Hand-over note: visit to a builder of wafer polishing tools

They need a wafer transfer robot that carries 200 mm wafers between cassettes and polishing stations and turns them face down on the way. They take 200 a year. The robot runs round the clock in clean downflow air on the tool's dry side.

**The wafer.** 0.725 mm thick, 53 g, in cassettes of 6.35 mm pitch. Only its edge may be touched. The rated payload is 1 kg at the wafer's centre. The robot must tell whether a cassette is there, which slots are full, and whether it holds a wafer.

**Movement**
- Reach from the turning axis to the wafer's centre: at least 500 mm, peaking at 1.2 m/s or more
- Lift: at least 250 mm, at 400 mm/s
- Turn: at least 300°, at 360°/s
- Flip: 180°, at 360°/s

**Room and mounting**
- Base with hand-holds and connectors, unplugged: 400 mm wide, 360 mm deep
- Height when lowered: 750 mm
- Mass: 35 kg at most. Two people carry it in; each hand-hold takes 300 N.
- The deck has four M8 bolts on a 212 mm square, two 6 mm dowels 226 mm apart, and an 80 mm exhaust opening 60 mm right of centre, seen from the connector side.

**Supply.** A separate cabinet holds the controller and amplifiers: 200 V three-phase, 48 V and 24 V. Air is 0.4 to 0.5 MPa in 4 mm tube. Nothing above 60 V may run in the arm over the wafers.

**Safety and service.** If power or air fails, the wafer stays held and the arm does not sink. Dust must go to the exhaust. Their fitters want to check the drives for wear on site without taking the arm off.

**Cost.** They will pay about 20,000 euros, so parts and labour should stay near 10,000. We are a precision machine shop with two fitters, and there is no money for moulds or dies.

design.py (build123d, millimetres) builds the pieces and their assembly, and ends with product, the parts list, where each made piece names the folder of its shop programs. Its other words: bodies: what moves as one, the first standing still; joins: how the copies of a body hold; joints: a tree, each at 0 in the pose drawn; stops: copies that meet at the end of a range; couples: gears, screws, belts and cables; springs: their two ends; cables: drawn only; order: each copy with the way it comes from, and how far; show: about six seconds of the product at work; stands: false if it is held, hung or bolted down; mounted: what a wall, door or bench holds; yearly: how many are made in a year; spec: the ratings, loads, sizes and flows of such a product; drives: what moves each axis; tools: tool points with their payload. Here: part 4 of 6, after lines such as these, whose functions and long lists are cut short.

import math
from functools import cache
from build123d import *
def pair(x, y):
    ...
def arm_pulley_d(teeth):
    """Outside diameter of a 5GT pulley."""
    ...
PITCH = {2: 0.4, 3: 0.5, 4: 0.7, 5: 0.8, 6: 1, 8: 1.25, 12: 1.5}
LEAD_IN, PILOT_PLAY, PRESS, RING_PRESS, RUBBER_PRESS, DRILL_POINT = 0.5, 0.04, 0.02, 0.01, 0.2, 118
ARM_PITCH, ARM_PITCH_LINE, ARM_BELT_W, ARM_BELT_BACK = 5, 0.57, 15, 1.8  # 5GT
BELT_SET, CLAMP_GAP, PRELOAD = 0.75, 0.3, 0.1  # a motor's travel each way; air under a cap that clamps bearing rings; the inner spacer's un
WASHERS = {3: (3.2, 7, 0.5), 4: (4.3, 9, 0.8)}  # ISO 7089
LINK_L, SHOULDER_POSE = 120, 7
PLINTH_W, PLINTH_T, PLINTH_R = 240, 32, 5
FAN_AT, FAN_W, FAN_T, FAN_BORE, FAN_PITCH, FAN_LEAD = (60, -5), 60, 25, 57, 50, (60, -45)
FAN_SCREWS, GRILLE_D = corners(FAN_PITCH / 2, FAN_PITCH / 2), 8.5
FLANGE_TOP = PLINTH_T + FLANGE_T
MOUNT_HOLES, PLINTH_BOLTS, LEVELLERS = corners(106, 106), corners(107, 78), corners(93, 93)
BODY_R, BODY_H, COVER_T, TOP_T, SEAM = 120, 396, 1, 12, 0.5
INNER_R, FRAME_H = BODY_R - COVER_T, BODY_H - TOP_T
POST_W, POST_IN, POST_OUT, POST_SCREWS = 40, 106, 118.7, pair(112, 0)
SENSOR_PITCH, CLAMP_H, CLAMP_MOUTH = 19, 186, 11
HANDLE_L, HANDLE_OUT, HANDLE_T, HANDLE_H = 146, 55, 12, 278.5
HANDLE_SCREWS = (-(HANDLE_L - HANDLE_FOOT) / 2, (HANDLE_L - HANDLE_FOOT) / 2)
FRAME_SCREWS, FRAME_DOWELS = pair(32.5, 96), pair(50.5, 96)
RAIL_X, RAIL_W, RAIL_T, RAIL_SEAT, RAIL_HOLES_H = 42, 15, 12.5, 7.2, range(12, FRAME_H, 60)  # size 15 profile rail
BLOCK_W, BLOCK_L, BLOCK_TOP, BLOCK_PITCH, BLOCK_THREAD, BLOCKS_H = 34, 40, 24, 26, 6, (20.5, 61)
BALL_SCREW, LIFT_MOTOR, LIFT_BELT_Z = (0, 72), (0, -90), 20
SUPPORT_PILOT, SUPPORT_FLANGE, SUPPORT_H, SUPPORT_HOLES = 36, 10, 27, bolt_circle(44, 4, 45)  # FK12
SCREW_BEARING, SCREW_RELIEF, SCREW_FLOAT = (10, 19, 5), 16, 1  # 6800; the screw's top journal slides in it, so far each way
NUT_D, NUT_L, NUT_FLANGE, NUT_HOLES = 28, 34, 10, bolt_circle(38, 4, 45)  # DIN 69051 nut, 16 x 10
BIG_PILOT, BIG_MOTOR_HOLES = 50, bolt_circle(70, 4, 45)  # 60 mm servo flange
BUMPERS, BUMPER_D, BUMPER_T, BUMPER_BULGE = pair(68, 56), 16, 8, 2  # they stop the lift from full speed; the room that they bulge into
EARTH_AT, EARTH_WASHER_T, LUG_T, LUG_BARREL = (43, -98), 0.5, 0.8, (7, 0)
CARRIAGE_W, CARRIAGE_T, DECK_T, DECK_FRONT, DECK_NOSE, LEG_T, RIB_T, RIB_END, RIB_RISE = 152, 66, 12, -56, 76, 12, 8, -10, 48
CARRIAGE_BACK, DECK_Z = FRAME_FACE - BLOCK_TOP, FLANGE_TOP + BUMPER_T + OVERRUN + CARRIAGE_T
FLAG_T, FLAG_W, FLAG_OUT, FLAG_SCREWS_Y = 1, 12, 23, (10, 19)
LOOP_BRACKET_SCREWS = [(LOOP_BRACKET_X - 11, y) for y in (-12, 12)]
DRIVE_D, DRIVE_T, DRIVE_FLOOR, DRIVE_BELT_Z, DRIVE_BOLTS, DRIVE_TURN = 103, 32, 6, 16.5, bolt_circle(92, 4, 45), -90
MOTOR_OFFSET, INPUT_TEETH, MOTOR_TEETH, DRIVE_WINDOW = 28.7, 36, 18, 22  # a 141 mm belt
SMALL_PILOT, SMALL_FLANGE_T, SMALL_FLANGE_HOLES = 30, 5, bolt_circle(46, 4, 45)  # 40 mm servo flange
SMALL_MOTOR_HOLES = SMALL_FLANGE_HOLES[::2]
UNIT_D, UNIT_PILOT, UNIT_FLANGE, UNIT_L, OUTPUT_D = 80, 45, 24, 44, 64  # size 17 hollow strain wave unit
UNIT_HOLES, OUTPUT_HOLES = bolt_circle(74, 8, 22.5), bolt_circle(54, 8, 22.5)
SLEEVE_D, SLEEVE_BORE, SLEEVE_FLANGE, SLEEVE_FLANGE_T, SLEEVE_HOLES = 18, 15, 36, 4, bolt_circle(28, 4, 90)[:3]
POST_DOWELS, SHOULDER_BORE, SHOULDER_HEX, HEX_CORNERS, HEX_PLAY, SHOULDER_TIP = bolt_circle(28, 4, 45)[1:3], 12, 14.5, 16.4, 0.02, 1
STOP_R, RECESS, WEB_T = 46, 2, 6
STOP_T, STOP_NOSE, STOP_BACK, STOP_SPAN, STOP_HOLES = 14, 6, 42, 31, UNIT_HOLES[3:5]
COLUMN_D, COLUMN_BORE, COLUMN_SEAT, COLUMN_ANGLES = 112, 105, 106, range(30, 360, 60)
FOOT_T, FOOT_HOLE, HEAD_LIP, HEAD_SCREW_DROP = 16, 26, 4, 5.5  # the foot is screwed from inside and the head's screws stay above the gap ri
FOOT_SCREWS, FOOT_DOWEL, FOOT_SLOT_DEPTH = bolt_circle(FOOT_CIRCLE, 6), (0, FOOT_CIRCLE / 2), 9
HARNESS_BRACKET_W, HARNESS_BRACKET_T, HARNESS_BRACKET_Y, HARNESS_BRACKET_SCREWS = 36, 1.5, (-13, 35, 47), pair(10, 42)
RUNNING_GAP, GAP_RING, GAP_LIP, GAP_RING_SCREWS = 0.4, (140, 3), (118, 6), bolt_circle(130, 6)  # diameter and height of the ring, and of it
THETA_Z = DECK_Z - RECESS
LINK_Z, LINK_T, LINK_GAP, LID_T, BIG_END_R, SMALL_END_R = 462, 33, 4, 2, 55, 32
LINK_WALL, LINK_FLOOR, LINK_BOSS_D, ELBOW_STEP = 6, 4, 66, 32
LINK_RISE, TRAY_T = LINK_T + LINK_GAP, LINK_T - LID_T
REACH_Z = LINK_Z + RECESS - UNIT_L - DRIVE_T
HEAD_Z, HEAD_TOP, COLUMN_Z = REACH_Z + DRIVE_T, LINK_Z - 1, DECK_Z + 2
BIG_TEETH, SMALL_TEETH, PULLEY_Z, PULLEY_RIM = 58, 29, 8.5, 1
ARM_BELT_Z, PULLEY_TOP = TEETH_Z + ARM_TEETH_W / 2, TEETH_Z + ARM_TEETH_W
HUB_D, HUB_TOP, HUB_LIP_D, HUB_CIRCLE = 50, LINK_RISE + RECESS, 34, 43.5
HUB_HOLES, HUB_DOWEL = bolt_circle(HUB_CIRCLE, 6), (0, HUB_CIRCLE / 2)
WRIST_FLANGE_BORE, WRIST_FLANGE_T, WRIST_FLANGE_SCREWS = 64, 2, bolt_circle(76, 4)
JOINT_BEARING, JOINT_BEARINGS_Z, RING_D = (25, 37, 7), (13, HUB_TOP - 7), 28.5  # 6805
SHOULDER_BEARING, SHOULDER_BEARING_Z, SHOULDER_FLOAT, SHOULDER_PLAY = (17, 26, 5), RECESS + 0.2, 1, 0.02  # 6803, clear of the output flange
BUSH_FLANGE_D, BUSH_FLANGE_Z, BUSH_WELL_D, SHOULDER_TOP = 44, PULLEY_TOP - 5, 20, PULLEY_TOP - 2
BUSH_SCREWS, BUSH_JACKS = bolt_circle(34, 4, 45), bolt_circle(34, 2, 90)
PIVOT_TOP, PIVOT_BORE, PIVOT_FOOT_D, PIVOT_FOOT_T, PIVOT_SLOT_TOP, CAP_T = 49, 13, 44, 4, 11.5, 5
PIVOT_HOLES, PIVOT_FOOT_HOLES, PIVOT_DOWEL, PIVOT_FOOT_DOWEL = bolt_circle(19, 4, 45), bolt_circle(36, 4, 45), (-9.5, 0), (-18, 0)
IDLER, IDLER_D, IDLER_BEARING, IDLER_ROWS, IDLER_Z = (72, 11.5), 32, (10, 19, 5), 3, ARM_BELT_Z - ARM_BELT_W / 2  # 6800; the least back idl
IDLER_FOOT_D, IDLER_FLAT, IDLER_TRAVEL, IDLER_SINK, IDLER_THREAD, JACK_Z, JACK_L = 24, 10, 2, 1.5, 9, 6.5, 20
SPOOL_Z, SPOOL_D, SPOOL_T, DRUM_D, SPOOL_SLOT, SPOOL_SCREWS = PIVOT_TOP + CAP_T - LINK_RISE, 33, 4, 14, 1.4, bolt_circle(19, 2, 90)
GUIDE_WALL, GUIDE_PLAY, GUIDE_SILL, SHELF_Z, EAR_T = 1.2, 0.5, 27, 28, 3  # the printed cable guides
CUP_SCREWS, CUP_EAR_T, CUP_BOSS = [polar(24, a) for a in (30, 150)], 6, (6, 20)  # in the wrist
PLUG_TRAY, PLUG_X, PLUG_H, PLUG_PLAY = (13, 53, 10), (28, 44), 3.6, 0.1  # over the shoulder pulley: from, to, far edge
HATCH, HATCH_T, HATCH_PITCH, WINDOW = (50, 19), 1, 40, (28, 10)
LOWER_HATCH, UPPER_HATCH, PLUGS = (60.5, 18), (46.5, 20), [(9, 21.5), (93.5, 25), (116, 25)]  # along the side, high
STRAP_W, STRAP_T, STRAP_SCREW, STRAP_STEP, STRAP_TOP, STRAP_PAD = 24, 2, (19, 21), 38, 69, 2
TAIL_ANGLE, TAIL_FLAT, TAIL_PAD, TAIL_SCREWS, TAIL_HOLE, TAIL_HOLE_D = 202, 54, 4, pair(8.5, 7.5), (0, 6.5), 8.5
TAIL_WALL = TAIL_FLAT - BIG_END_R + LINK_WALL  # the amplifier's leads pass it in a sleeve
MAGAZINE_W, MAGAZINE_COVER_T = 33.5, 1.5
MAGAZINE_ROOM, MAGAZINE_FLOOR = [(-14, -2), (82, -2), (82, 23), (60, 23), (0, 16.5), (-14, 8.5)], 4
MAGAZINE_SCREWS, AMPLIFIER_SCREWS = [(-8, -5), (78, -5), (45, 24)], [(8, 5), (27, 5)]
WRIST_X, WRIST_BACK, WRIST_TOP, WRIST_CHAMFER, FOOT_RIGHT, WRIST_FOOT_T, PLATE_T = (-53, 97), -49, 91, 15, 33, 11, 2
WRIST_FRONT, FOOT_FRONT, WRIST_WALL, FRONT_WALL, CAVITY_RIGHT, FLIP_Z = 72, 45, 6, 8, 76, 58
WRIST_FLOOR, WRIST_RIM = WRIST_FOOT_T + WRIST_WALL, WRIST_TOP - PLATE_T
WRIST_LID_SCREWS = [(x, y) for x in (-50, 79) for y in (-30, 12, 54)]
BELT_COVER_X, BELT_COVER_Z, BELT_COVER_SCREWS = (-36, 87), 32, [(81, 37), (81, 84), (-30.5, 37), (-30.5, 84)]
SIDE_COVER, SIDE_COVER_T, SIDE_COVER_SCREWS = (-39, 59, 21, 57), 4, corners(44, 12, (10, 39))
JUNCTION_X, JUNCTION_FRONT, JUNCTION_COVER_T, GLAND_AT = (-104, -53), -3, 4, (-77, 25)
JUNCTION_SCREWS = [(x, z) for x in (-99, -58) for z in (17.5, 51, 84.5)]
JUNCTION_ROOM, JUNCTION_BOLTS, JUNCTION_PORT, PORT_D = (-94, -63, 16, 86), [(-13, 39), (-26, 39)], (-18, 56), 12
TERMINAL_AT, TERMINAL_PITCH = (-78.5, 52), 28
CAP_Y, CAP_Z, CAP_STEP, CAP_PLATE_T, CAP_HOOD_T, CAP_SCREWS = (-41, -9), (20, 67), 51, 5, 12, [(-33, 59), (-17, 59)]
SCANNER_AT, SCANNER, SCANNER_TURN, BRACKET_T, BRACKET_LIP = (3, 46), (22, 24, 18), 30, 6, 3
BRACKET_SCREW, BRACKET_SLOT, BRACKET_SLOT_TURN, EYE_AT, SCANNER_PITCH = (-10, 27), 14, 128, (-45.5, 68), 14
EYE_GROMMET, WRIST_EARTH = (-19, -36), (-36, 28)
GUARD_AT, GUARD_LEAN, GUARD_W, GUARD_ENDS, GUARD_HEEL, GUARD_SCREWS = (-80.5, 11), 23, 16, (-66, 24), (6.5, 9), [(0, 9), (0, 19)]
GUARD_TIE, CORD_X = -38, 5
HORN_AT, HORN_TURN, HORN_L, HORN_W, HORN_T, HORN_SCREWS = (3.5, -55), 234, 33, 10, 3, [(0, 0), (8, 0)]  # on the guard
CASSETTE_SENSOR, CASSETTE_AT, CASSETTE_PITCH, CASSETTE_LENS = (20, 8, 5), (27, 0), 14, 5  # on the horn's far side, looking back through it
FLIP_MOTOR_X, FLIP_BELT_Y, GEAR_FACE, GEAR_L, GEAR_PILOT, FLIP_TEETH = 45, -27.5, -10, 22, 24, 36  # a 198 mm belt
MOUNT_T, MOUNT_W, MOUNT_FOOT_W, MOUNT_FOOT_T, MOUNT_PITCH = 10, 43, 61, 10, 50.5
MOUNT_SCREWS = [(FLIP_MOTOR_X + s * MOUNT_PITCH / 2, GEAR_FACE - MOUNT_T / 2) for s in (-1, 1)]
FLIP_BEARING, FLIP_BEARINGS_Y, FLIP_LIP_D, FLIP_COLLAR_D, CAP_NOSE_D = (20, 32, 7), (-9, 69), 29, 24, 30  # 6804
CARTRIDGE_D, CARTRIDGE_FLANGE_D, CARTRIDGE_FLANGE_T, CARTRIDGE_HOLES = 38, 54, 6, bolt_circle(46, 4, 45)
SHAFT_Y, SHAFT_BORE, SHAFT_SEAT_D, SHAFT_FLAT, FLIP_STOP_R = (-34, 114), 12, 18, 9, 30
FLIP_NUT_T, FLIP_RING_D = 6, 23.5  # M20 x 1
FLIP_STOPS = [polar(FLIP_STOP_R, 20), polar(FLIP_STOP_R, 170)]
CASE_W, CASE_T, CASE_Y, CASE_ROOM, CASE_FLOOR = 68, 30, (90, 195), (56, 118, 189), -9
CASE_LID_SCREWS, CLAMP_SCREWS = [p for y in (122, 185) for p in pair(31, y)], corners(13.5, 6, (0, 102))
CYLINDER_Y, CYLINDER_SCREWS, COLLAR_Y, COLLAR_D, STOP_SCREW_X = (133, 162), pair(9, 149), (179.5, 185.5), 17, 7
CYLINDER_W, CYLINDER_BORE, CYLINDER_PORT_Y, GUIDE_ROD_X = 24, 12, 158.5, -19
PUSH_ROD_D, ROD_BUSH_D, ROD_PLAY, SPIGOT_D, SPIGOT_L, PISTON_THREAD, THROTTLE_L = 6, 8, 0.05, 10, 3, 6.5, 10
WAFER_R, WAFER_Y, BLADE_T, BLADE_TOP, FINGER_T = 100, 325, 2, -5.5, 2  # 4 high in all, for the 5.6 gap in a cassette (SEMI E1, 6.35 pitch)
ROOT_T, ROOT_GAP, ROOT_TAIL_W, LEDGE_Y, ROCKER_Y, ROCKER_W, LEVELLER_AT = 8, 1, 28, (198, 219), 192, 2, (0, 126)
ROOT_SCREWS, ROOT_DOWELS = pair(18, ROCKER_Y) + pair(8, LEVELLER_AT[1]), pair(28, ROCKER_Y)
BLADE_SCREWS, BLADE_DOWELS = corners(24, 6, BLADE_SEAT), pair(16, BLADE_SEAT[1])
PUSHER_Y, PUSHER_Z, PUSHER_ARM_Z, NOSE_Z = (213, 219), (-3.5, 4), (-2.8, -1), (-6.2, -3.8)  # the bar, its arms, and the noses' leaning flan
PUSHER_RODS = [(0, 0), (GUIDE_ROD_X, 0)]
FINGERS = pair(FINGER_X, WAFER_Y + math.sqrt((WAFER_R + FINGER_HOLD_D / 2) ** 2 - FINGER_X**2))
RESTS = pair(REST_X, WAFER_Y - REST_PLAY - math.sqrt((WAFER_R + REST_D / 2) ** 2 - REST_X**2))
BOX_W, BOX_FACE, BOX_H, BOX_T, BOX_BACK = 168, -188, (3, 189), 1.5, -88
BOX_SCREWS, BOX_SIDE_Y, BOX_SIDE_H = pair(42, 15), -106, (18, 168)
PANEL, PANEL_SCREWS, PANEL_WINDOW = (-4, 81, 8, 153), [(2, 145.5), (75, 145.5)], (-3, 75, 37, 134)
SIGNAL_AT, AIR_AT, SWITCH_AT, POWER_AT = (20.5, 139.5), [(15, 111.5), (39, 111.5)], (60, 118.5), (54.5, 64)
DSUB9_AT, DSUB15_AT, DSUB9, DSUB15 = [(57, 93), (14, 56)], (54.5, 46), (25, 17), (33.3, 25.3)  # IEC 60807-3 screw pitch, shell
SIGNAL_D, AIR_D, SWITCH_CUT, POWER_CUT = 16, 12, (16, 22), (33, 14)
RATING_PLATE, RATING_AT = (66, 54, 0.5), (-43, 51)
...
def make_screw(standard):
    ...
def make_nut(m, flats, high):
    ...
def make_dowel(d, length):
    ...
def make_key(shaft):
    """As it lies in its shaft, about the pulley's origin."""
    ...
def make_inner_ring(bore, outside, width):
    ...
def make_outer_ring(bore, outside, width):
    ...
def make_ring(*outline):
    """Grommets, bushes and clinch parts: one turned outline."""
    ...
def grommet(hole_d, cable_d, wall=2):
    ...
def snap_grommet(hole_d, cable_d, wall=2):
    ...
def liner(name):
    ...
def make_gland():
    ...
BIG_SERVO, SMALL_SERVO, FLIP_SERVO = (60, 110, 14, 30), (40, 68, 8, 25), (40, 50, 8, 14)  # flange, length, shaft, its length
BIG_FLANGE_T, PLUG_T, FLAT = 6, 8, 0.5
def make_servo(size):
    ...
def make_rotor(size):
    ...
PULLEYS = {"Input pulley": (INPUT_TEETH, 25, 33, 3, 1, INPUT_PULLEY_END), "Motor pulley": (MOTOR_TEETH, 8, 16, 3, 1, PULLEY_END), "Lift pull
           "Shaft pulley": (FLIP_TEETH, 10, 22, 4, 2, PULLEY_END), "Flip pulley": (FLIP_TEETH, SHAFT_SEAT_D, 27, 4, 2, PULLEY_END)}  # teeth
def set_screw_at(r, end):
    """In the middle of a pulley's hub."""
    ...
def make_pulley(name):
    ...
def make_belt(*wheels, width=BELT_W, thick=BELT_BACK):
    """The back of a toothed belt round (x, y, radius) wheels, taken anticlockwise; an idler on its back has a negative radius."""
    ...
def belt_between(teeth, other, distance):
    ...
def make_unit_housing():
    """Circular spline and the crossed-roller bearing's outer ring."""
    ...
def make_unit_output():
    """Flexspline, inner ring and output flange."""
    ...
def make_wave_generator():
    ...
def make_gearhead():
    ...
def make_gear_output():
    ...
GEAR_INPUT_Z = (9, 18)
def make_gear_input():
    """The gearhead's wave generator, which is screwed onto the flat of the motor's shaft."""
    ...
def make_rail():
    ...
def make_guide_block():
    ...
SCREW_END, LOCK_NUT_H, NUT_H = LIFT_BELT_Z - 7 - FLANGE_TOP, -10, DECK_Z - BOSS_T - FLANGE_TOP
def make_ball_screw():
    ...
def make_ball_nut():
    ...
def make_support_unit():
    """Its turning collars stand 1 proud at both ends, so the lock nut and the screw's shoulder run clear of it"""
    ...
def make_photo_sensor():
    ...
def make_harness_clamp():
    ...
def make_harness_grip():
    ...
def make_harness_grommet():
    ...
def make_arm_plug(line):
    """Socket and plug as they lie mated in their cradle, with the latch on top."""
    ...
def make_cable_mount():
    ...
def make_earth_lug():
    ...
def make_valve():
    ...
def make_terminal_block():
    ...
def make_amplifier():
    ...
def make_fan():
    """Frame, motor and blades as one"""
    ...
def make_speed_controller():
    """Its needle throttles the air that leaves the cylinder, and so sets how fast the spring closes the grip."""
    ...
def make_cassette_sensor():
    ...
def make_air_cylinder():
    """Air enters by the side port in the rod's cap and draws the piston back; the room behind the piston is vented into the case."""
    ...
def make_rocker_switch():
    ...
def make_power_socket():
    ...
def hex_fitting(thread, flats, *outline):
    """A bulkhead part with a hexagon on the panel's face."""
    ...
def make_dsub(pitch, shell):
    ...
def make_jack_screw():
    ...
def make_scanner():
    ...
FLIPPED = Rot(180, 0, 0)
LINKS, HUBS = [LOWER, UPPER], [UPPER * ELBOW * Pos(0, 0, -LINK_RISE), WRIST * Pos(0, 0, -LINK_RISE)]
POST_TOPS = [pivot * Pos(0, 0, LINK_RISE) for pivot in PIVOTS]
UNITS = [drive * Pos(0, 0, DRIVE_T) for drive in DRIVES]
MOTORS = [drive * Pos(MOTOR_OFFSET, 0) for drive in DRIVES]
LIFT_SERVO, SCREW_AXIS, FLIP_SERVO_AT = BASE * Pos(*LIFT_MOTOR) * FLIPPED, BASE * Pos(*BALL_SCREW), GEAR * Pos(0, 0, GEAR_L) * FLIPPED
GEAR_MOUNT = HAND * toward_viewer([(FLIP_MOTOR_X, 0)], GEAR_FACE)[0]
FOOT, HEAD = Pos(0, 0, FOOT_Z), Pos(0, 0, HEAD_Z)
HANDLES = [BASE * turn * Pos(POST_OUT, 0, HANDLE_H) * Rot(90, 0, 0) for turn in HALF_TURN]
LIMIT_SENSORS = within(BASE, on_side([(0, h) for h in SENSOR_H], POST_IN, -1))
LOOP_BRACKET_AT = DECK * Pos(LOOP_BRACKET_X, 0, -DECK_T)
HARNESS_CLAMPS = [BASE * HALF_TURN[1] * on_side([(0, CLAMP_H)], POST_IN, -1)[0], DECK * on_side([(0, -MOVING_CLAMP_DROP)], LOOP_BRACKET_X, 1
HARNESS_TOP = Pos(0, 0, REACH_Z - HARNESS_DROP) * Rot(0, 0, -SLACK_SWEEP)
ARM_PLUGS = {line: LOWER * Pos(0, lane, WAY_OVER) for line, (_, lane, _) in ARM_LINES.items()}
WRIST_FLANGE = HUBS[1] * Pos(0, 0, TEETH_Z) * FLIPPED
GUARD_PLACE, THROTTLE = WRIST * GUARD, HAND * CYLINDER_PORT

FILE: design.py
HATCHES = [LOWER * link_side(*LOWER_HATCH), UPPER * link_side(*UPPER_HATCH), LIFT_HATCH]
RIGHT_SIDE, LEFT_SIDE = WRIST * on_side([(0, 0)], WRIST_X[1], 1)[0], WRIST * on_side([(0, 0)], JUNCTION_X[0], -1)[0]
JUNCTION_LID = WRIST * toward_viewer([(0, 0)], JUNCTION_BACK)[0]
TERMINALS = WRIST * toward_viewer([TERMINAL_AT], JUNCTION_FRONT - WRIST_WALL)[0]
BOARD_PLACE, VALVE = BASE * Pos(*BOARD_AT, BOARD_H), BASE * Pos(*VALVE_AT, BOARD_H)
CLINCH_STUDS = [BOX_FRONT * beneath([BOX_EARTH])[0], PANEL_FRONT * beneath([PANEL_EARTH])[0]]
EARTHS = within(Location(), [BASE * Pos(*EARTH_AT), WRIST * Pos(*WRIST_EARTH, WRIST_FLOOR), *within(Location(), CLINCH_STUDS, BOX_T)], EARTH_WASHER_T)
DSUBS = [(PANEL_FRONT * Pos(*at), DSUB9) for at in DSUB9_AT] + [(PANEL_FRONT * Pos(*DSUB15_AT), DSUB15)]
PULLEY_PLACES = {
    "Input pulley": [drive * Pos(0, 0, DRIVE_BELT_Z) for drive in DRIVES],
    "Motor pulley": [motor * Pos(0, 0, DRIVE_BELT_Z) * FLIPPED for motor in MOTORS],
    "Lift pulley": [Pos(*LIFT_MOTOR, LIFT_BELT_Z)],
    "Shaft pulley": [Pos(*BALL_SCREW, LIFT_BELT_Z), GEAR * Pos(0, 0, FLIP_BELT_Y - GEAR_FACE) * FLIPPED],
    "Flip pulley": [SPINDLE * Pos(0, 0, FLIP_BELT_Y) * Rot(0, 0, -90)],
}
SET_SCREW_L = {3: 4, 4: 6}

SCREWS = {
    "Plinth bolt": ("ISO4762 M8x25", on_top(PLINTH_BOLTS, FLANGE_TOP)),
    "Levelling screw": ("ISO4026 M8x25", on_top(LEVELLERS, PLINTH_T + 25)),
    "Frame screw": ("ISO4762 M6x16", beneath(FRAME_SCREWS + POST_SCREWS, PLINTH_T + 6.5)),
    "Top plate screw": ("ISO4762 M6x16", within(BASE, on_top(FRAME_SCREWS + POST_SCREWS, BODY_H - 6.5))),
    "Gap ring screw": ("ISO7380 M3x8", within(BASE, on_top(GAP_RING_SCREWS, BODY_H + GAP_RING[1]))),
    "Fan screw": ("ISO4762 M4x20", within(BASE, on_top(shifted(FAN_SCREWS, FAN_AT)))),
    "Handle screw": ("ISO4762 M6x25", [BASE * turn * p for turn in HALF_TURN for p in on_side([(0, HANDLE_H + h) for h in HANDLE_SCREWS], POST_IN, -1)]),
    "Sensor screw": ("ISO7045 M3x8", [p for place in (*LIMIT_SENSORS, *HARNESS_CLAMPS) for p in within(place, on_top(pair(SENSOR_PITCH / 2, 0), 3))]),
    "Rail screw": ("ISO4762 M4x16", within(BASE, RAIL_PLACES, RAIL_SEAT)),
    "Support screw": ("ISO4762 M4x20", within(SCREW_AXIS, on_top(SUPPORT_HOLES, SUPPORT_FLANGE))),
    "Lift motor screw": ("ISO4762 M4x16", within(LIFT_SERVO, beneath(BIG_MOTOR_HOLES, -BIG_FLANGE_T), WASHERS[4][2])),
    "Cover screw": ("ISO7380 M4x8", [p for turn in HALF_TURN for p in within(BASE * turn, RIM_PLACES + SEAM_PLACES)]),
    "Cable mount screw": ("ISO7380 M4x10", within(BASE, MOUNT_PLACES)),
    "Chassis screw": ("ISO4762 M4x10", within(BASE, on_top(CHASSIS_SCREWS, CHASSIS_T))),
    "Earth stud": ("ISO7045 M4x10", [place * Pos(0, 0, LUG_T) for place in EARTHS[:2]]),
    "Board screw": ("ISO7045 M3x8", within(BOARD_PLACE, on_top(BOARD_HOLES, BOARD[2]))),
    "Valve screw": ("ISO4762 M3x20", within(VALVE, on_top(VALVE_SCREWS, 14))),
    "Box screw": ("ISO7380 M4x8", within(BASE, BOX_SIDE_PLACES)),
    "Blanking plate screw": ("ISO10642 M3x6", within(BASE * BLANK_PLACE, on_top(BLANK_SCREWS, BLANK[2]))),
    "Panel screw": ("ISO7045 M4x8", within(PANEL_FRONT, on_top(PANEL_SCREWS + BOX_SCREWS[:1])) + within(BOX_FRONT, on_top(BOX_SCREWS[1:]))),
    "Block screw": ("ISO4762 M4x16", within(DECK, toward_viewer(BLOCK_SCREWS, CARRIAGE_BACK - LEG_T))),
    "Nut screw": ("ISO7380 M5x20", within(SCREW_AXIS, beneath(NUT_HOLES, NUT_H - NUT_FLANGE))),
    "Flag screw": ("ISO4762 M3x6", within(DECK, FLAG_PLACES, FLAG_T)),
    "Loop bracket screw": ("ISO7380 M3x16", within(DECK, on_top(LOOP_BRACKET_SCREWS))),
    "Harness bracket screw": ("ISO7380 M3x8", beneath(HARNESS_BRACKET_SCREWS, REACH_Z - HARNESS_BRACKET_T)),
    "Sleeve screw": ("ISO4762 M4x10", [p for drive in DRIVES for p in within(drive, beneath(SLEEVE_HOLES))]),
    "Motor screw": ("ISO4762 M3x10", [p for motor in MOTORS for p in within(motor, beneath(SMALL_MOTOR_HOLES, -SMALL_FLANGE_T), WASHERS[3][2])]),
    "Flip motor screw": ("ISO4762 M4x10", within(FLIP_SERVO_AT, beneath(SMALL_MOTOR_HOLES, -SMALL_FLANGE_T))),
    "Theta unit screw": ("ISO4762 M3x30", within(UNITS[0], on_top([p for p in UNIT_HOLES if p not in STOP_HOLES], UNIT_FLANGE))),
    "Theta stop screw": ("ISO4762 M3x45", within(UNITS[0], on_top(STOP_HOLES, UNIT_FLANGE + STOP_T))),
    "Shoulder unit screw": ("ISO4762 M3x30", within(UNITS[1], on_top(UNIT_HOLES, UNIT_FLANGE))),
    "Drive bolt": ("ISO4762 M4x40", within(DRIVES[0], on_top(DRIVE_BOLTS, DRIVE_T)) + within(DRIVES[1], beneath(DRIVE_BOLTS))),
    "Output screw": ("ISO4762 M3x12", within(FOOT, on_top(OUTPUT_HOLES, RECESS + WEB_T))),
    "Link screw": ("ISO10642 M3x12", within(LOWER, on_top(OUTPUT_HOLES, RECESS + WEB_T))),
    "Foot screw": ("ISO4762 M4x20", within(FOOT, beneath(FOOT_SCREWS, 4.5))),
    "Column screw": ("ISO10642 M3x10", radial(COLUMN_D / 2 - COLUMN_SINK, COLUMN_SCREWS_Z, COLUMN_ANGLES)),
    "Column cover screw": ("ISO10642 M3x10", radial(COLUMN_D / 2 - COLUMN_SINK, COLUMN_HATCH_SCREWS_Z, COLUMN_HATCH_ANGLES)),
    "Post screw": ("ISO10642 M3x8", [p for pivot in PIVOTS for p in within(pivot, beneath(PIVOT_FOOT_HOLES))]),
    "Bush screw": ("ISO10642 M4x16", on_top(BUSH_SCREWS, LINK_Z + PULLEY_TOP)),
    "Wrist flange screw": ("ISO10642 M3x8", within(WRIST_FLANGE, on_top(WRIST_FLANGE_SCREWS, WRIST_FLANGE_T))),
    "Idler screw": ("ISO7380 M5x10", [link * beneath([IDLER], IDLER_SINK)[0] for link in LINKS]),
    "Tension screw": (f"ISO4026 M4x{JACK_L}", [link * IDLER_WAY * on_side([(0, JACK_Z)], IDLER_FLAT + JACK_L, 1)[0] for link in LINKS]),
    "Guide screw": ("ISO7380 M3x6", [p for link, holes in zip(LINKS, GUIDE_SCREWS) for p in within(link, on_top(holes, LINK_FLOOR + EAR_T))]),
    "Cap screw": ("ISO4762 M3x12", [p for pivot in PIVOTS for p in within(pivot, on_top(PIVOT_HOLES, PIVOT_TOP + CAP_T))]),
    "Spool screw": ("ISO10642 M2x8", [p for top in POST_TOPS for p in within(top, on_top(SPOOL_SCREWS, SPOOL_Z + SPOOL_T))]),
    "Cup screw": ("ISO7380 M3x12", within(WRIST, on_top(CUP_SCREWS, WRIST_FLOOR + CUP_EAR_T))),
    "Service lid screw": ("ISO7380 M3x8", within(LOWER, on_top(SERVICE_LID_SCREWS, LINK_T))),
    "Elbow screw": ("ISO10642 M3x12", within(UPPER * ELBOW, on_top(HUB_HOLES, RECESS + WEB_T))),
    "Lower lid screw": ("ISO7380 M3x8", within(LOWER, on_top(LOWER_LID_SCREWS, LINK_T))),
    "Upper lid screw": ("ISO7380 M3x8", within(UPPER, on_top(UPPER_LID_SCREWS, LINK_T))),
    "Hatch screw": ("ISO7380 M4x6", within(LOWER, hatch_screws(LOWER_HATCH), HATCH_T) + within(UPPER, hatch_screws(UPPER_HATCH)[:1], HATCH_T)
                    + within(LIFT_HATCH, on_top(pair(HATCH_PITCH / 2, 0), HATCH_T))),
    "Plug screw": ("ISO4026 M4x5", [UPPER * link_side(*p) for p in PLUGS]),
    "Key hole plug": ("ISO4026 M5x6", [LOWER * KEY_HOLE * Pos(0, 0, -0.1)]),
    "Lower strap screw": ("ISO7380 M5x10", within(Pos(0, 0, LINK_Z), STRAP_FEET[:1], STRAP_T)),
    "Upper strap screw": ("ISO7380 M4x8", within(Pos(0, 0, LINK_Z), STRAP_FEET[1:], STRAP_T)),
    "Magazine screw": ("ISO4762 M4x14", within(CORD_BOX, on_top(TAIL_SCREWS, MAGAZINE_FLOOR))),
    "Magazine cover screw": ("ISO7380 M3x6", within(CORD_BOX, on_top(MAGAZINE_SCREWS, MAGAZINE_W + MAGAZINE_COVER_T))),
    "Amplifier screw": ("ISO7045 M3x10", within(CORD_BOX, AMPLIFIER_PLACES)),
    "Guard screw": ("ISO7380 M3x8", within(GUARD_PLACE, beneath(GUARD_SCREWS, -HORN_T))),
    "Horn screw": ("ISO7380 M3x6", within(GUARD_PLACE * HORN, beneath(HORN_SCREWS, -HORN_T))),
    "Cassette sensor screw": ("ISO7380 M3x8", within(GUARD_PLACE * HORN, beneath(CASSETTE_SCREWS, -CASSETTE_SENSOR[2]))),
    "Wrist screw": ("ISO4762 M3x20", within(WRIST, on_top(HUB_HOLES, WRIST_FLOOR))),
    "Junction bolt": ("ISO4762 M4x16", within(WRIST, on_side(JUNCTION_BOLTS, WRIST_X[0] + WRIST_WALL, 1))),
    "Terminal screw": ("ISO7045 M3x10", within(WRIST, toward_viewer(TERMINAL_SCREWS, JUNCTION_FRONT - WRIST_WALL - 4))),
    "Junction cover screw": ("ISO10642 M3x10", within(JUNCTION_LID, on_top(JUNCTION_SCREWS, JUNCTION_COVER_T))),
    "Side cap screw": ("ISO10642 M3x10", within(WRIST, on_side(CAP_SCREWS, JUNCTION_X[0] - CAP_PLATE_T, -1))),
    "Side cover screw": ("ISO10642 M3x10", within(RIGHT_SIDE, on_top(SIDE_COVER_SCREWS, SIDE_COVER_T))),
    "Gearhead screw": ("ISO4762 M4x14", within(GEAR_MOUNT, on_top(SMALL_FLANGE_HOLES, MOUNT_T - 4.5))),
    "Gear input screw": ("ISO4026 M3x6", within(GEAR, radial(FLIP_SERVO[2] / 2 - FLAT + 6, sum(GEAR_INPUT_Z) / 2, [0]))),
    "Mount screw": ("ISO4762 M4x16", within(WRIST, on_top(MOUNT_SCREWS, WRIST_FLOOR + MOUNT_FOOT_T))),
    "Cartridge screw": ("ISO4762 M3x20", within(SPINDLE, on_top(CARTRIDGE_HOLES, CAP_FACE + CARTRIDGE_FLANGE_T))),
    "Wrist lid screw": ("ISO7380 M3x8", within(WRIST, on_top(WRIST_LID_SCREWS, WRIST_TOP))),
    "Belt cover screw": ("ISO7380 M3x8", within(WRIST_REAR, on_top(BELT_COVER_SCREWS[:3], PLATE_T))),
    "Slot screw": ("ISO4762 M3x14", within(WRIST_REAR, on_top(BELT_COVER_SCREWS[3:], PLATE_T + BRACKET_T))),
    "Bracket screw": ("ISO7380 M3x10", within(BRACKET, on_top([BRACKET_SCREW], BRACKET_T))),
    "Scanner screw": ("ISO10642 M3x10", within(BRACKET, beneath(SCANNER_SCREWS))),
    "Clamp screw": ("ISO4762 M3x14", within(HAND, on_top(CLAMP_SCREWS, CASE_T / 2))),
    "Cylinder screw": ("ISO4762 M3x20", within(HAND, on_top(CYLINDER_SCREWS, 6))),
    "Stop screw": ("ISO4026 M3x16", [HAND * facing((STOP_SCREW_X, COLLAR_Y[1] + 16, 0), (0, 1, 0))]),
    "Grip lid screw": ("ISO7380 M3x6", within(HAND, on_top(CASE_LID_SCREWS, CASE_T / 2))),
    "Blade screw": ("ISO10642 M3x8", within(HAND, on_top(BLADE_SCREWS, BLADE_TOP))),
    "Blade levelling screw": ("ISO4026 M6x8", within(HAND, beneath([LEVELLER_AT], -CASE_T / 2 - 8))),
    "Root screw": ("ISO4762 M3x12", within(HAND, beneath(ROOT_SCREWS, ROOT_Z + 3.5))),
    "Finger screw": ("ISO10642 M2x4", within(HAND, on_top(FINGERS + RESTS, BLADE_TOP + FINGER_T))),
    "Pusher screw": ("ISO4762 M3x12", [HAND * facing((x, PUSHER_Y[1], z), (0, 1, 0)) for x, z in PUSHER_RODS]),
    **{f"{name} screw": (f"ISO4026 M{m}x{SET_SCREW_L[m]}", [p * set_screw_at(bore / 2 - FLAT + SET_SCREW_L[m], end)[0] for p in PULLEY_PLACES[name]])
       for name, (_, bore, _, m, _, end) in PULLEYS.items()},
}
JOINT_RINGS = [pivot * Pos(0, 0, z) for pivot in PIVOTS for z in JOINT_BEARINGS_Z]
IDLER_RINGS = [link * Pos(*IDLER, IDLER_Z + k * IDLER_BEARING[2]) for link in LINKS for k in range(IDLER_ROWS)]
FLIP_RINGS = [SPINDLE * Pos(0, 0, y) for y in FLIP_BEARINGS_Y]


def screws(name):
    standard, places = SCREWS[name]
    return [place * make_screw(standard) for place in places]


def washers(name):
    """One under each screw of that name."""
    standard, places = SCREWS[name]
    bore, outside, thick = WASHERS[screw_size(standard)[1]]
    return [place * Pos(0, 0, -thick) * make_ring((bore, 0), (outside, 0), (outside, thick), (bore, thick)) for place in places]


def pulleys(name):
    return [place * make_pulley(name) for place in PULLEY_PLACES[name]]


if __name__ == "__main__":
    bumper = make_ring((0, -6), (4, -6, 0.4), (4, 0), (BUMPER_D, 0), (BUMPER_D, BUMPER_T, 1), (0, BUMPER_T))
    air_fitting = hex_fitting(AIR_D, 14, (4, -16), (AIR_D, -16, 0.5), (AIR_D, 4, 0.3), (10, 4), (10, 7, 0.5), (4, 7))
    encoder_socket = hex_fitting(SIGNAL_D, 18, (0, -14), (SIGNAL_D, -14, 0.5), (SIGNAL_D, 1), (17, 1), (17, 8, 0.5), (14, 8), (14, 2), (9, 2), (9, 6), (0, 6))
    tube_union = make_ring((1, PLUG_X[0]), (PLUG_H, PLUG_X[0], 0.3), (PLUG_H, PLUG_X[1], 0.3), (1, PLUG_X[1]))
    rod_bush = make_ring((PUSH_ROD_D, CASE_ROOM[2]), (ROD_BUSH_D + 0.08, CASE_ROOM[2], 0.3), (ROD_BUSH_D + 0.08, CASE_Y[1]), (PUSH_ROD_D, CASE_Y[1]))
    small_clinch_nut = make_ring((3, -0.9), (4.2, -0.9), (4.2, 0), (6.3, 0), (6.3, 1.5), (3, 1.5))
    piston = make_ring((0, CYLINDER_Y[1] - 13), (CYLINDER_BORE, CYLINDER_Y[1] - 13), (CYLINDER_BORE, CYLINDER_Y[1] - 7), (4, CYLINDER_Y[1] - 7), (4, PISTON_END, 0.4), (0, PISTON_END))
    edge = GUARD_W / 2 - 0.1
    cable_tie = make_belt((-edge, 0.1 - HORN_T, 0.14), (edge, 0.1 - HORN_T, 0.14), (edge, -0.1, 0.14), (CORD_X, 1.5, 1.5), (-edge, -0.1, 0.14), width=2.5, thick=1)

    arm_belt = make_belt((0, 0, arm_pulley_d(BIG_TEETH) / 2), (LINK_L, 0, arm_pulley_d(SMALL_TEETH) / 2), (*IDLER, -IDLER_D / 2), width=ARM_BELT_W, thick=ARM_BELT_BACK)
    assembly = Compound(children=[
        Location() * make_plinth(),  # Plinth-1
        Pos(0, 0, PLINTH_T) * make_base_flange(),  # Base flange-1
        *screws("Plinth bolt"),  # Plinth bolt
        Pos(*FAN_AT, PLINTH_T - FAN_T) * make_fan(),  # Exhaust fan-1
        *screws("Fan screw"),  # Fan screw
        *screws("Levelling screw"),  # Levelling screw
        *[p * Rot(0, 0, 30) * make_nut(8, 13, 6.8) for p in on_top(LEVELLERS, FLANGE_TOP)],  # Levelling nut
        BASE * make_frame(),  # Frame-1
        *[p * make_dowel(6, 20) for p in on_top(FRAME_DOWELS, FLANGE_TOP - 9)],  # Frame dowel
        *[BASE * turn * make_side_post() for turn in HALF_TURN],  # Side post
        *screws("Frame screw"),  # Frame screw
        *[place * make_handle() for place in HANDLES],  # Handle
        *screws("Handle screw"),  # Handle screw
        *[place * make_photo_sensor() for place in LIMIT_SENSORS],  # Limit sensor
        *[place * make_harness_clamp() for place in HARNESS_CLAMPS],  # Harness clamp
        *screws("Sensor screw"),  # Sensor screw
        BASE * Pos(0, 0, FRAME_H) * make_top_plate(),  # Top plate-1
        *screws("Top plate screw"),  # Top plate screw
        BASE * Pos(0, 0, BODY_H) * make_gap_ring(),  # Gap ring-1
        *screws("Gap ring screw"),  # Gap ring screw
        *[p * bumper for p in within(BASE, on_top(BUMPERS) + beneath(BUMPERS, FRAME_H))],  # Bumper
        BASE * make_front_cover(),  # Front cover-1
        BASE * HALF_TURN[1] * make_rear_cover(),  # Rear cover-1
        *screws("Cover screw"),  # Cover screw
        *[p * make_cable_mount() for p in within(BASE, MOUNT_PLACES, -COVER_T)],  # Cable mount
        *screws("Cable mount screw"),  # Cable mount screw

        BASE * make_chassis(),  # Chassis-1
        *screws("Chassis screw"),  # Chassis screw
        *[place * make_ring((4.3, -EARTH_WASHER_T), (8, -EARTH_WASHER_T), (8, 0), (4.3, 0)) for place in EARTHS],  # Earth lock washer
        *[place * make_earth_lug() for place in EARTHS],  # Earth lug
        *screws("Earth stud"),  # Earth stud
        *[place * make_ring((0, 0), (4, 0), (4, 10, 0.45), (0, 10)) for place in CLINCH_STUDS],  # Clinch stud
        *[place * Pos(0, 0, LUG_T) * Rot(0, 0, 30) * make_nut(4, 7, 3.2) for place in EARTHS[2:]],  # Earth nut
        *[p * make_ring((3, 0), (4.2, 0), (4.2, BOARD_H), (3, BOARD_H)) for p in within(BASE, on_top(STANDOFFS))],  # Standoff
        BOARD_PLACE * make_junction_board(),  # Junction board-1
        *screws("Board screw"),  # Board screw
        VALVE * make_valve(),  # Grip valve-1
        *screws("Valve screw"),  # Valve screw
        BASE * make_connector_box(),  # Connector box-1
        *screws("Box screw"),  # Box screw
        *[p * make_ring((4, -0.9), (CLINCH_D, -0.9), (CLINCH_D, 0), (7.9, 0), (7.9, 2), (4, 2)) for p in within(BOX_FRONT, beneath(PANEL_SCREWS, -BOX_T)) + within(BASE, CHASSIS_NUTS)],  # Clinch nut
        BOX_FRONT * Pos(*RATING_AT) * make_rating_plate(),  # Rating plate-1
        BASE * BLANK_PLACE * make_blanking_plate(),  # Blanking plate-1
        *[p * small_clinch_nut for p in within(BASE * BLANK_PLACE, beneath(BLANK_SCREWS, -BOX_T))],  # Blanking plate nut
        *screws("Blanking plate screw"),  # Blanking plate screw
        BOX_FRONT * make_connector_panel(),  # Connector panel-1
        *screws("Panel screw"),  # Panel screw
        PANEL_FRONT * Pos(*SIGNAL_AT) * encoder_socket,  # Encoder socket-1
        BOX_FRONT * beneath([SIGNAL_AT])[0] * make_nut(SIGNAL_D, 19, 3),  # Socket nut-1
        *[p * air_fitting for p in within(PANEL_FRONT, on_top(AIR_AT))],  # Air fitting
        *[p * make_nut(AIR_D, 14, 4) for p in within(BOX_FRONT, beneath(AIR_AT))],  # Fitting nut
        PANEL_FRONT * Pos(*SWITCH_AT) * make_rocker_switch(),  # Brake switch-1
        PANEL_FRONT * Pos(*POWER_AT) * make_power_socket(),  # Power socket-1
        *[place * make_dsub(*size) for place, size in DSUBS[:2]],  # Small socket
        DSUBS[2][0] * make_dsub(*DSUB15),  # Control socket-1
        *[p * make_jack_screw() for place, size in DSUBS for p in within(place, on_top(pair(size[0] / 2, 0)))],  # Jack screw

        *[BASE * rail * make_rail() for rail in RAILS],  # Rail
        *screws("Rail screw"),  # Rail screw
        *[BASE * rail * Pos(0, h) * make_guide_block() for rail in RAILS for h in BLOCKS_H],  # Guide block
        SCREW_AXIS * make_support_unit(),  # Support unit-1
        SCREW_AXIS * make_ring((12, -4), (17, -4), (17, 2), (24, 2), (24, 18), (17, 18), (17, SUPPORT_H), (12, SUPPORT_H)),  # Support rings-1
        *screws("Support screw"),  # Support screw
        SCREW_AXIS * make_ball_screw(),  # Ball screw-1
        SCREW_AXIS * Pos(0, 0, LOCK_NUT_H) * make_nut(12, 18, 6),  # Lock nut-1
        SCREW_AXIS * Pos(0, 0, NUT_H) * make_ball_nut(),  # Ball nut-1
        *screws("Nut screw"),  # Nut screw
        SCREW_AXIS * Pos(0, 0, FRAME_H) * make_inner_ring(*SCREW_BEARING),  # Screw bearing inner-1
        SCREW_AXIS * Pos(0, 0, FRAME_H) * make_outer_ring(*SCREW_BEARING),  # Screw bearing outer-1
        LIFT_SERVO * make_servo(BIG_SERVO),  # Lift motor-1
        LIFT_SERVO * make_rotor(BIG_SERVO),  # Lift rotor-1
        *washers("Lift motor screw"),  # Lift motor washer
        *screws("Lift motor screw"),  # Lift motor screw
        *pulleys("Lift pulley"),  # Lift pulley
        *screws("Lift pulley screw"),  # Lift pulley screw
        PULLEY_PLACES["Lift pulley"][0] * make_key(14),  # Motor key-1
        *[place * make_key(10) for place in PULLEY_PLACES["Shaft pulley"]],  # Shaft key
        *pulleys("Shaft pulley"),  # Shaft pulley
        *screws("Shaft pulley screw"),  # Shaft pulley screw
        Pos(*LIFT_MOTOR, LIFT_BELT_Z) * Rot(0, 0, 90) * belt_between(INPUT_TEETH, FLIP_TEETH, BALL_SCREW[1] - LIFT_MOTOR[1]),  # Lift belt-1
        DECK * make_carriage(),  # Carriage-1
        *screws("Block screw"),  # Block screw
        DECK * Pos(CARRIAGE_W / 2, 0) * make_limit_flag(),  # Limit flag-1
        *screws("Flag screw"),  # Flag screw
        LOOP_BRACKET_AT * make_loop_bracket(),  # Loop bracket-1
        *screws("Loop bracket screw"),  # Loop bracket screw

        *[drive * make_drive_housing() for drive in DRIVES],  # Drive housing
        *screws("Drive bolt"),  # Drive bolt
        *[motor * HALF_TURN[1] * make_servo(SMALL_SERVO) for motor in MOTORS],  # Axis motor
        *[motor * make_rotor(SMALL_SERVO) for motor in MOTORS],  # Axis rotor
        *washers("Motor screw"),  # Motor washer
        *screws("Motor screw"),  # Motor screw
        *pulleys("Motor pulley"),  # Motor pulley
        *screws("Motor pulley screw"),  # Motor pulley screw
        *pulleys("Input pulley"),  # Input pulley
        *screws("Input pulley screw"),  # Input pulley screw
        *[place * belt_between(INPUT_TEETH, MOTOR_TEETH, MOTOR_OFFSET) for place in PULLEY_PLACES["Input pulley"]],  # Drive belt
        *[unit * make_unit_housing() for unit in UNITS],  # Circular spline
        *[unit * Rot(0, 0, turn) * make_unit_output() for unit, turn in zip(UNITS, (0, SHOULDER_POSE))],  # Flexspline
        *[unit * make_wave_generator() for unit in UNITS],  # Wave generator
        *screws("Theta unit screw"),  # Theta unit screw
        *screws("Shoulder unit screw"),  # Shoulder unit screw
        *screws("Output screw"),  # Output screw
        *screws("Link screw"),  # Link screw
        DRIVES[0] * make_cable_sleeve(),  # Cable sleeve-1
        DRIVES[1] * make_shoulder_post(),  # Shoulder post-1
        *[p * make_dowel(4, 10) for p in within(DRIVES[1], on_top(POST_DOWELS))],  # Shoulder dowel
        *screws("Sleeve screw"),  # Sleeve screw
        UNITS[0] * Pos(0, 0, UNIT_FLANGE) * make_theta_stop(),  # Theta stop-1
        *screws("Theta stop screw"),  # Theta stop screw
        Pos(0, 0, THETA_Z) * make_harness_grip(),  # Harness grip-1
        Pos(0, 0, REACH_Z) * make_harness_bracket(),  # Harness bracket-1
        *screws("Harness bracket screw"),  # Harness bracket screw
        HARNESS_TOP * make_harness_grommet(),  # Harness grommet-1
        FOOT * make_column_foot(),  # Column foot-1
        FOOT * Pos(0, -STOP_R, 9 - 16) * make_dowel(6, 16),  # Theta lug-1
        FOOT * Pos(*FOOT_DOWEL, FOOT_T - 6) * make_dowel(4, 16),  # Foot dowel-1
        *screws("Foot screw"),  # Foot screw
        Pos(0, 0, COLUMN_Z) * make_column(),  # Column-1
        *screws("Column screw"),  # Column screw
        Pos(0, 0, COLUMN_Z) * make_column_cover(),  # Column cover-1
        *screws("Column cover screw"),  # Column cover screw
        HEAD * make_column_head(),  # Column head-1
        Pos(-STOP_R, 0, HEAD_TOP - 9) * make_dowel(5, 12),  # Shoulder stop-1

        LOWER * make_lower_link(),  # Lower link-1
        UPPER * make_upper_link(),  # Upper link-1
        LOWER * Pos(0, 0, TRAY_T) * make_lower_lid(),  # Lower lid-1
        UPPER * Pos(0, 0, TRAY_T) * make_upper_lid(),  # Upper lid-1
        LOWER * Pos(0, 0, TRAY_T) * make_service_lid(),  # Service lid-1
        *screws("Service lid screw"),  # Service lid screw
        *screws("Lower lid screw"),  # Lower lid screw
        *screws("Upper lid screw"),  # Upper lid screw
        *[place * make_belt_hatch() for place in HATCHES],  # Belt hatch
        *screws("Hatch screw"),  # Hatch screw
        *screws("Plug screw"),  # Plug screw
        *screws("Key hole plug"),  # Key hole plug
        LOWER * Pos(0, 0, SHOULDER_BEARING_Z) * make_inner_ring(*SHOULDER_BEARING),  # Shoulder bearing inner-1
        LOWER * Pos(0, 0, SHOULDER_BEARING_Z) * make_outer_ring(*SHOULDER_BEARING),  # Shoulder bearing outer-1
        Pos(0, 0, LINK_Z) * make_shoulder_pulley(),  # Shoulder pulley-1
        Pos(0, 0, LINK_Z) * make_taper_bush(),  # Taper bush-1
        *screws("Bush screw"),  # Bush screw
        *[pivot * make_joint_post() for pivot in PIVOTS],  # Joint post
        *screws("Post screw"),  # Post screw
        *[pivot * Pos(*PIVOT_FOOT_DOWEL) * make_dowel(3, 8) for pivot in PIVOTS],  # Post dowel
        *[pivot * Pos(*PIVOT_DOWEL, PIVOT_TOP - CLAMP_GAP - 5) * make_dowel(3, 10) for pivot in PIVOTS],  # Cap dowel
        *[place * make_inner_ring(*JOINT_BEARING) for place in JOINT_RINGS],  # Joint bearing inner
        *[place * make_outer_ring(*JOINT_BEARING) for place in JOINT_RINGS],  # Joint bearing outer
        *[place * Pos(0, 0, JOINT_BEARING[2]) * make_joint_spacer() for place in JOINT_RINGS[::2]],  # Joint spacer
        *[place * Pos(0, 0, JOINT_BEARING[2]) * make_post_spacer() for place in JOINT_RINGS[::2]],  # Post spacer
        HUBS[0] * make_elbow_hub(),  # Elbow hub-1
        *screws("Elbow screw"),  # Elbow screw
        HUBS[1] * make_wrist_hub(),  # Wrist hub-1
        HUBS[0] * make_elbow_flange(),  # Elbow flange-1
        WRIST_FLANGE * make_wrist_flange(),  # Wrist flange-1
        *screws("Wrist flange screw"),  # Wrist flange screw
        *[hub * Pos(*HUB_DOWEL, HUB_TOP - 5) * make_dowel(3, 10) for hub in HUBS],  # Hub dowel
        *[pivot * Pos(0, 0, LINK_T) * make_labyrinth_ring() for pivot in PIVOTS],  # Labyrinth ring
        POST_TOPS[0] * make_elbow_pulley(),  # Elbow pulley-1
        POST_TOPS[1] * make_post_cap(),  # Post cap-1
        *screws("Cap screw"),  # Cap screw
        Pos(0, 0, LINK_Z + SHOULDER_TOP) * liner("Shoulder liner"),  # Shoulder liner-1
        *[pivot * Pos(0, 0, PIVOT_TOP + CAP_T) * liner("Joint liner") for pivot in PIVOTS],  # Joint liner
        *[link * Pos(0, 0, ARM_BELT_Z) * arm_belt for link in LINKS],  # Arm belt
        LOWER * make_lower_cable_guide(),  # Lower cable guide-1
        UPPER * make_upper_cable_guide(),  # Upper cable guide-1
        *screws("Guide screw"),  # Guide screw
        ARM_PLUGS["power"] * make_arm_plug("power"),  # Flip power plug-1
        ARM_PLUGS["encoder"] * make_arm_plug("encoder"),  # Flip encoder plug-1
        ARM_PLUGS["air"] * Rot(0, 90, 0) * tube_union,  # Tube union-1
        *[top * make_cable_spool() for top in POST_TOPS],  # Cable spool
        *screws("Spool screw"),  # Spool screw
        WRIST * make_wrist_cable_guide(),  # Wrist cable guide-1
        *screws("Cup screw"),  # Cup screw
        *[link * IDLER_WAY * make_idler_pin() for link in LINKS],  # Idler pin
        *screws("Tension screw"),  # Tension screw
        *screws("Idler screw"),  # Idler screw
        *[place * make_inner_ring(*IDLER_BEARING) for place in IDLER_RINGS],  # Idler inner
        *[place * make_outer_ring(*IDLER_BEARING) for place in IDLER_RINGS],  # Idler outer
        *[place * make_idler_roller() for place in IDLER_RINGS[::IDLER_ROWS]],  # Idler roller
        Pos(0, 0, LINK_Z) * make_shipping_strap(),  # Shipping strap-1
        Pos(0, 0, LINK_Z) * STRAP_FEET[0] * make_ring((5.5, -STRAP_PAD), (11, -STRAP_PAD), (11, 0), (5.5, 0)),  # Strap pad-1
        *screws("Lower strap screw"),  # Lower strap screw
        *screws("Upper strap screw"),  # Upper strap screw
        CORD_BOX * make_cord_magazine(),  # Cord magazine-1
        *screws("Magazine screw"),  # Magazine screw
        CORD_BOX * Pos(0, 0, MAGAZINE_W) * make_magazine_cover(),  # Magazine cover-1
        *screws("Magazine cover screw"),  # Magazine cover screw
        CORD_BOX * make_amplifier(),  # Sensor amplifier-1
        *screws("Amplifier screw"),  # Amplifier screw
        LOWER * TAIL * Pos(*TAIL_HOLE, -TAIL_WALL) * lined_tube(TAIL_HOLE_D + RUBBER_PRESS, 6.6, TAIL_WALL + TAIL_PAD + MAGAZINE_FLOOR + 1),  # Tail grommet-1

        WRIST * make_wrist_housing(),  # Wrist housing-1
        *screws("Wrist screw"),  # Wrist screw
        WRIST * Pos(0, 0, WRIST_RIM) * make_wrist_lid(),  # Wrist lid-1
        *screws("Wrist lid screw"),  # Wrist lid screw
        WRIST * Pos(*EYE_GROMMET, WRIST_TOP) * snap_grommet(6, 3.2),  # Lid grommet-1
        WRIST_REAR * make_belt_cover(),  # Belt cover-1
        BRACKET * beneath([BRACKET_SCREW], -PLATE_T)[0] * small_clinch_nut,  # Bracket nut-1
        BRACKET * beneath([(0, 0)], -PLATE_T)[0] * grommet(5.5, 2.7),  # Scanner grommet-1
        *screws("Belt cover screw"),  # Belt cover screw
        RIGHT_SIDE * make_side_cover(),  # Side cover-1
        *screws("Side cover screw"),  # Side cover screw
        WRIST * make_junction_box(),  # Junction box-1
        *screws("Junction bolt"),  # Junction bolt
        WRIST * on_side([JUNCTION_PORT], WRIST_X[0] + WRIST_WALL, 1)[0] * grommet(PORT_D, 9.6, WRIST_WALL),  # Lead sleeve-1
        TERMINALS * make_terminal_block(),  # Terminal block-1
        *screws("Terminal screw"),  # Terminal screw
        JUNCTION_LID * make_junction_cover(),  # Junction cover-1
        *screws("Junction cover screw"),  # Junction cover screw
        JUNCTION_LID * Pos(*GLAND_AT, JUNCTION_COVER_T) * make_gland(),  # Gland-1
        LEFT_SIDE * make_side_cap(),  # Side cap-1
        *screws("Side cap screw"),  # Side cap screw
        GUARD_PLACE * Pos(0, 0, -HORN_T) * make_cord_guard(),  # Cord guard-1
        *screws("Guard screw"),  # Guard screw
        GUARD_PLACE * Pos(0, GUARD_TIE) * Rot(90, 0, 0) * cable_tie,  # Cable tie-1
        GUARD_PLACE * HORN * make_cord_horn(),  # Cord horn-1
        *screws("Horn screw"),  # Horn screw
        GUARD_PLACE * HORN * Pos(*CASSETTE_AT) * make_cassette_sensor(),  # Cassette sensor-1
        *screws("Cassette sensor screw"),  # Cassette sensor screw
        BRACKET * make_sensor_bracket(),  # Sensor bracket-1
        *screws("Slot screw"),  # Slot screw
        *screws("Bracket screw"),  # Bracket screw
        BRACKET * Pos(0, 0, BRACKET_T) * Rot(0, 0, SCANNER_TURN) * make_scanner(),  # Mapping scanner-1
        *screws("Scanner screw"),  # Scanner screw
        BRACKET * Pos(*EYE_AT, BRACKET_T) * make_ring((0, -16), (6, -16, 0.5), (6, 0), (8, 0), (8, 3, 0.5), (0, 3)),  # Station sensor-1

        GEAR_MOUNT * make_gear_mount(),  # Gear mount-1
        *screws("Mount screw"),  # Mount screw
        GEAR * make_gearhead(),  # Gearhead-1
        GEAR * make_gear_output(),  # Gear output-1
        GEAR * make_gear_input(),  # Gear input-1
        *screws("Gear input screw"),  # Gear input screw
        *screws("Gearhead screw"),  # Gearhead screw
        FLIP_SERVO_AT * make_servo(FLIP_SERVO),  # Flip motor-1
        FLIP_SERVO_AT * make_rotor(FLIP_SERVO),  # Flip rotor-1
        *screws("Flip motor screw"),  # Flip motor screw
        SPINDLE * Pos(0, 0, FLIP_BELT_Y) * belt_between(FLIP_TEETH, FLIP_TEETH, FLIP_MOTOR_X),  # Flip belt-1
        *pulleys("Flip pulley"),  # Flip pulley
        *screws("Flip pulley screw"),  # Flip pulley screw
        SPINDLE * make_flip_cartridge(),  # Flip cartridge-1
        *[place * make_inner_ring(*FLIP_BEARING) for place in FLIP_RINGS],  # Flip bearing inner
        *[place * make_outer_ring(*FLIP_BEARING) for place in FLIP_RINGS],  # Flip bearing outer
        FLIP_RINGS[0] * Pos(0, 0, FLIP_BEARING[2]) * make_flip_spacer(),  # Flip spacer-1
        FLIP_RINGS[0] * Pos(0, 0, FLIP_BEARING[2]) * make_shaft_spacer(),  # Shaft spacer-1
        FLIP_RINGS[0] * Pos(0, 0, -FLIP_NUT_T) * make_nut(FLIP_BEARING[0], 24, FLIP_NUT_T),  # Flip nut-1
        SPINDLE * make_seal_cap(),  # Seal cap-1
        *screws("Cartridge screw"),  # Cartridge screw
        SPINDLE * make_flip_shaft(),  # Flip shaft-1
        SPINDLE * Pos(0, 0, SHAFT_Y[1]) * liner("Flip liner"),  # Flip liner-1
        *[HAND * Pos(x, WRIST_FRONT - FRONT_WALL, z) * ALONG_Y * make_dowel(5, 22) for x, z in FLIP_STOPS],  # Flip stop

        HAND * make_grip_case(),  # Grip case-1
        HAND * Pos(FLIP_STOP_R, CASE_Y[0] - 8) * ALONG_Y * make_dowel(4, 16),  # Flip lug-1
        HAND * make_clamp_cap(),  # Clamp cap-1
        *screws("Clamp screw"),  # Clamp screw
        HAND * Pos(0, 0, CASE_RIM) * make_grip_lid(),  # Grip lid-1
        *screws("Grip lid screw"),  # Grip lid screw
        HAND * make_air_cylinder(),  # Grip cylinder-1
        SPINDLE * piston,  # Grip piston-1
        THROTTLE * make_speed_controller(),  # Speed controller-1
        *screws("Cylinder screw"),  # Cylinder screw
        SPINDLE * Pos(0, 0, CYLINDER_Y[1]) * make_grip_spring(),  # Grip spring-1
        SPINDLE * make_push_rod(),  # Push rod-1
        SPINDLE * Pos(GUIDE_ROD_X, 0) * make_guide_rod(),  # Guide rod-1

        *[place * rod_bush for place in within(SPINDLE, on_top(PUSHER_RODS))],  # Rod bush
        *screws("Stop screw"),  # Stop screw
        SPINDLE * Pos(STOP_SCREW_X, 0, CASE_Y[1]) * make_nut(3, 5.5, 2.4),  # Stop nut-1
        HAND * make_pusher(),  # Pusher-1
        *screws("Pusher screw"),  # Pusher screw
        HAND * make_blade_root(),  # Blade root-1
        *screws("Root screw"),  # Root screw
        *[p * make_dowel(3, 8) for p in within(HAND, on_top(ROOT_DOWELS, -CASE_T / 2 - 3))],  # Root dowel
        HAND * Pos(0, 0, LEDGE_Z) * make_blade(),  # Blade-1
        *screws("Blade screw"),  # Blade screw
        *screws("Blade levelling screw"),  # Blade levelling screw
        *[p * make_dowel(3, 8) for p in within(HAND, on_top(BLADE_DOWELS, BLADE_TOP - 8))],  # Blade dowel
        *[p * make_finger() for p in within(HAND, on_top(FINGERS, BLADE_TOP))],  # Finger
        *[p * make_rest_pad() for p in within(HAND, on_top(RESTS, BLADE_TOP))],  # Rest pad
        *screws("Finger screw"),  # Finger screw
    ])


# ================================================================ the product
def made(name, material, finish, **more):
    return {name: {"folder": name.lower().replace(" ", "_"), "material": material, "finish": finish, **more}}


def bought(what, finish, material, **parts):
    """A bought part or unit; parts: each of its pieces with its grams, or (grams, threads)."""
    return {name.replace("_", " "): {"bought": what, "finish": finish, "material": material, "grams": data[0] if isinstance(data, tuple) else data,
                                     **({"threads": data[1]} if isinstance(data, tuple) else {})} for name, data in parts.items()}


def threads(places, m, depth, male=False, pitch=None):
    return [{"male": male, "d": m, "pitch": pitch or PITCH[m], "from": point(place), "to": point(place, 0, 0, -depth)} for place in places]


def point(place, *at):
    return [round(v, 3) for v in (place * Pos(*at or (0, 0, 0))).position]


def heading(place, *way):
    return [round(v, 5) for v in ((place * Pos(*way or (0, 0, 1))).position - place.position).normalized()]


def copies(name, *numbers):
    """Copies of a piece: all screws of that name, those numbered, or the only one."""
    return [f"{name}-{k}" for k in numbers or range(1, len(SCREWS[name][1]) + 1 if name in SCREWS else 2)]


def every(*names):
    return [copy for name in names for copy in (copies(name) if isinstance(name, str) else copies(*name))]


def share(name, k):
    """The screws of that name which belong to the k-th of two like joints."""
    count = len(SCREWS[name][1]) // 2
    return (name, *range((k - 1) * count + 1, k * count + 1))


ALU, SHEET_ALU, STAINLESS, FREE_STAINLESS, ACETAL = "aluminium 6061-T6", "aluminium 5052-H32", "stainless steel 304", "stainless steel 303", "acetal (POM)"
PALE, ARM_PALE, BLACK = "#e0e0e0 paint", "#dcdad4 paint", "#26282a paint"
UNIT = "strain wave reducer, size 17, 50:1, hollow shaft, with crossed-roller output bearing"
GEARHEAD = "strain wave reducer gearhead, size 11, 50:1"
# The screws that carry the drives' torque are class 12.9, or 10.9 if countersunk. Every screw and nut in metal, from the lift drive up, is set with a removable thread-locker.
BLACK_SCREWS = ("Theta unit screw", "Theta stop screw", "Shoulder unit screw", "Output screw", "Link screw", "Foot screw", "Sleeve screw", "Drive bolt", "Bush screw", "Plug screw", "Key hole plug", "Slot screw", "Magazine cover screw")
pieces = {}
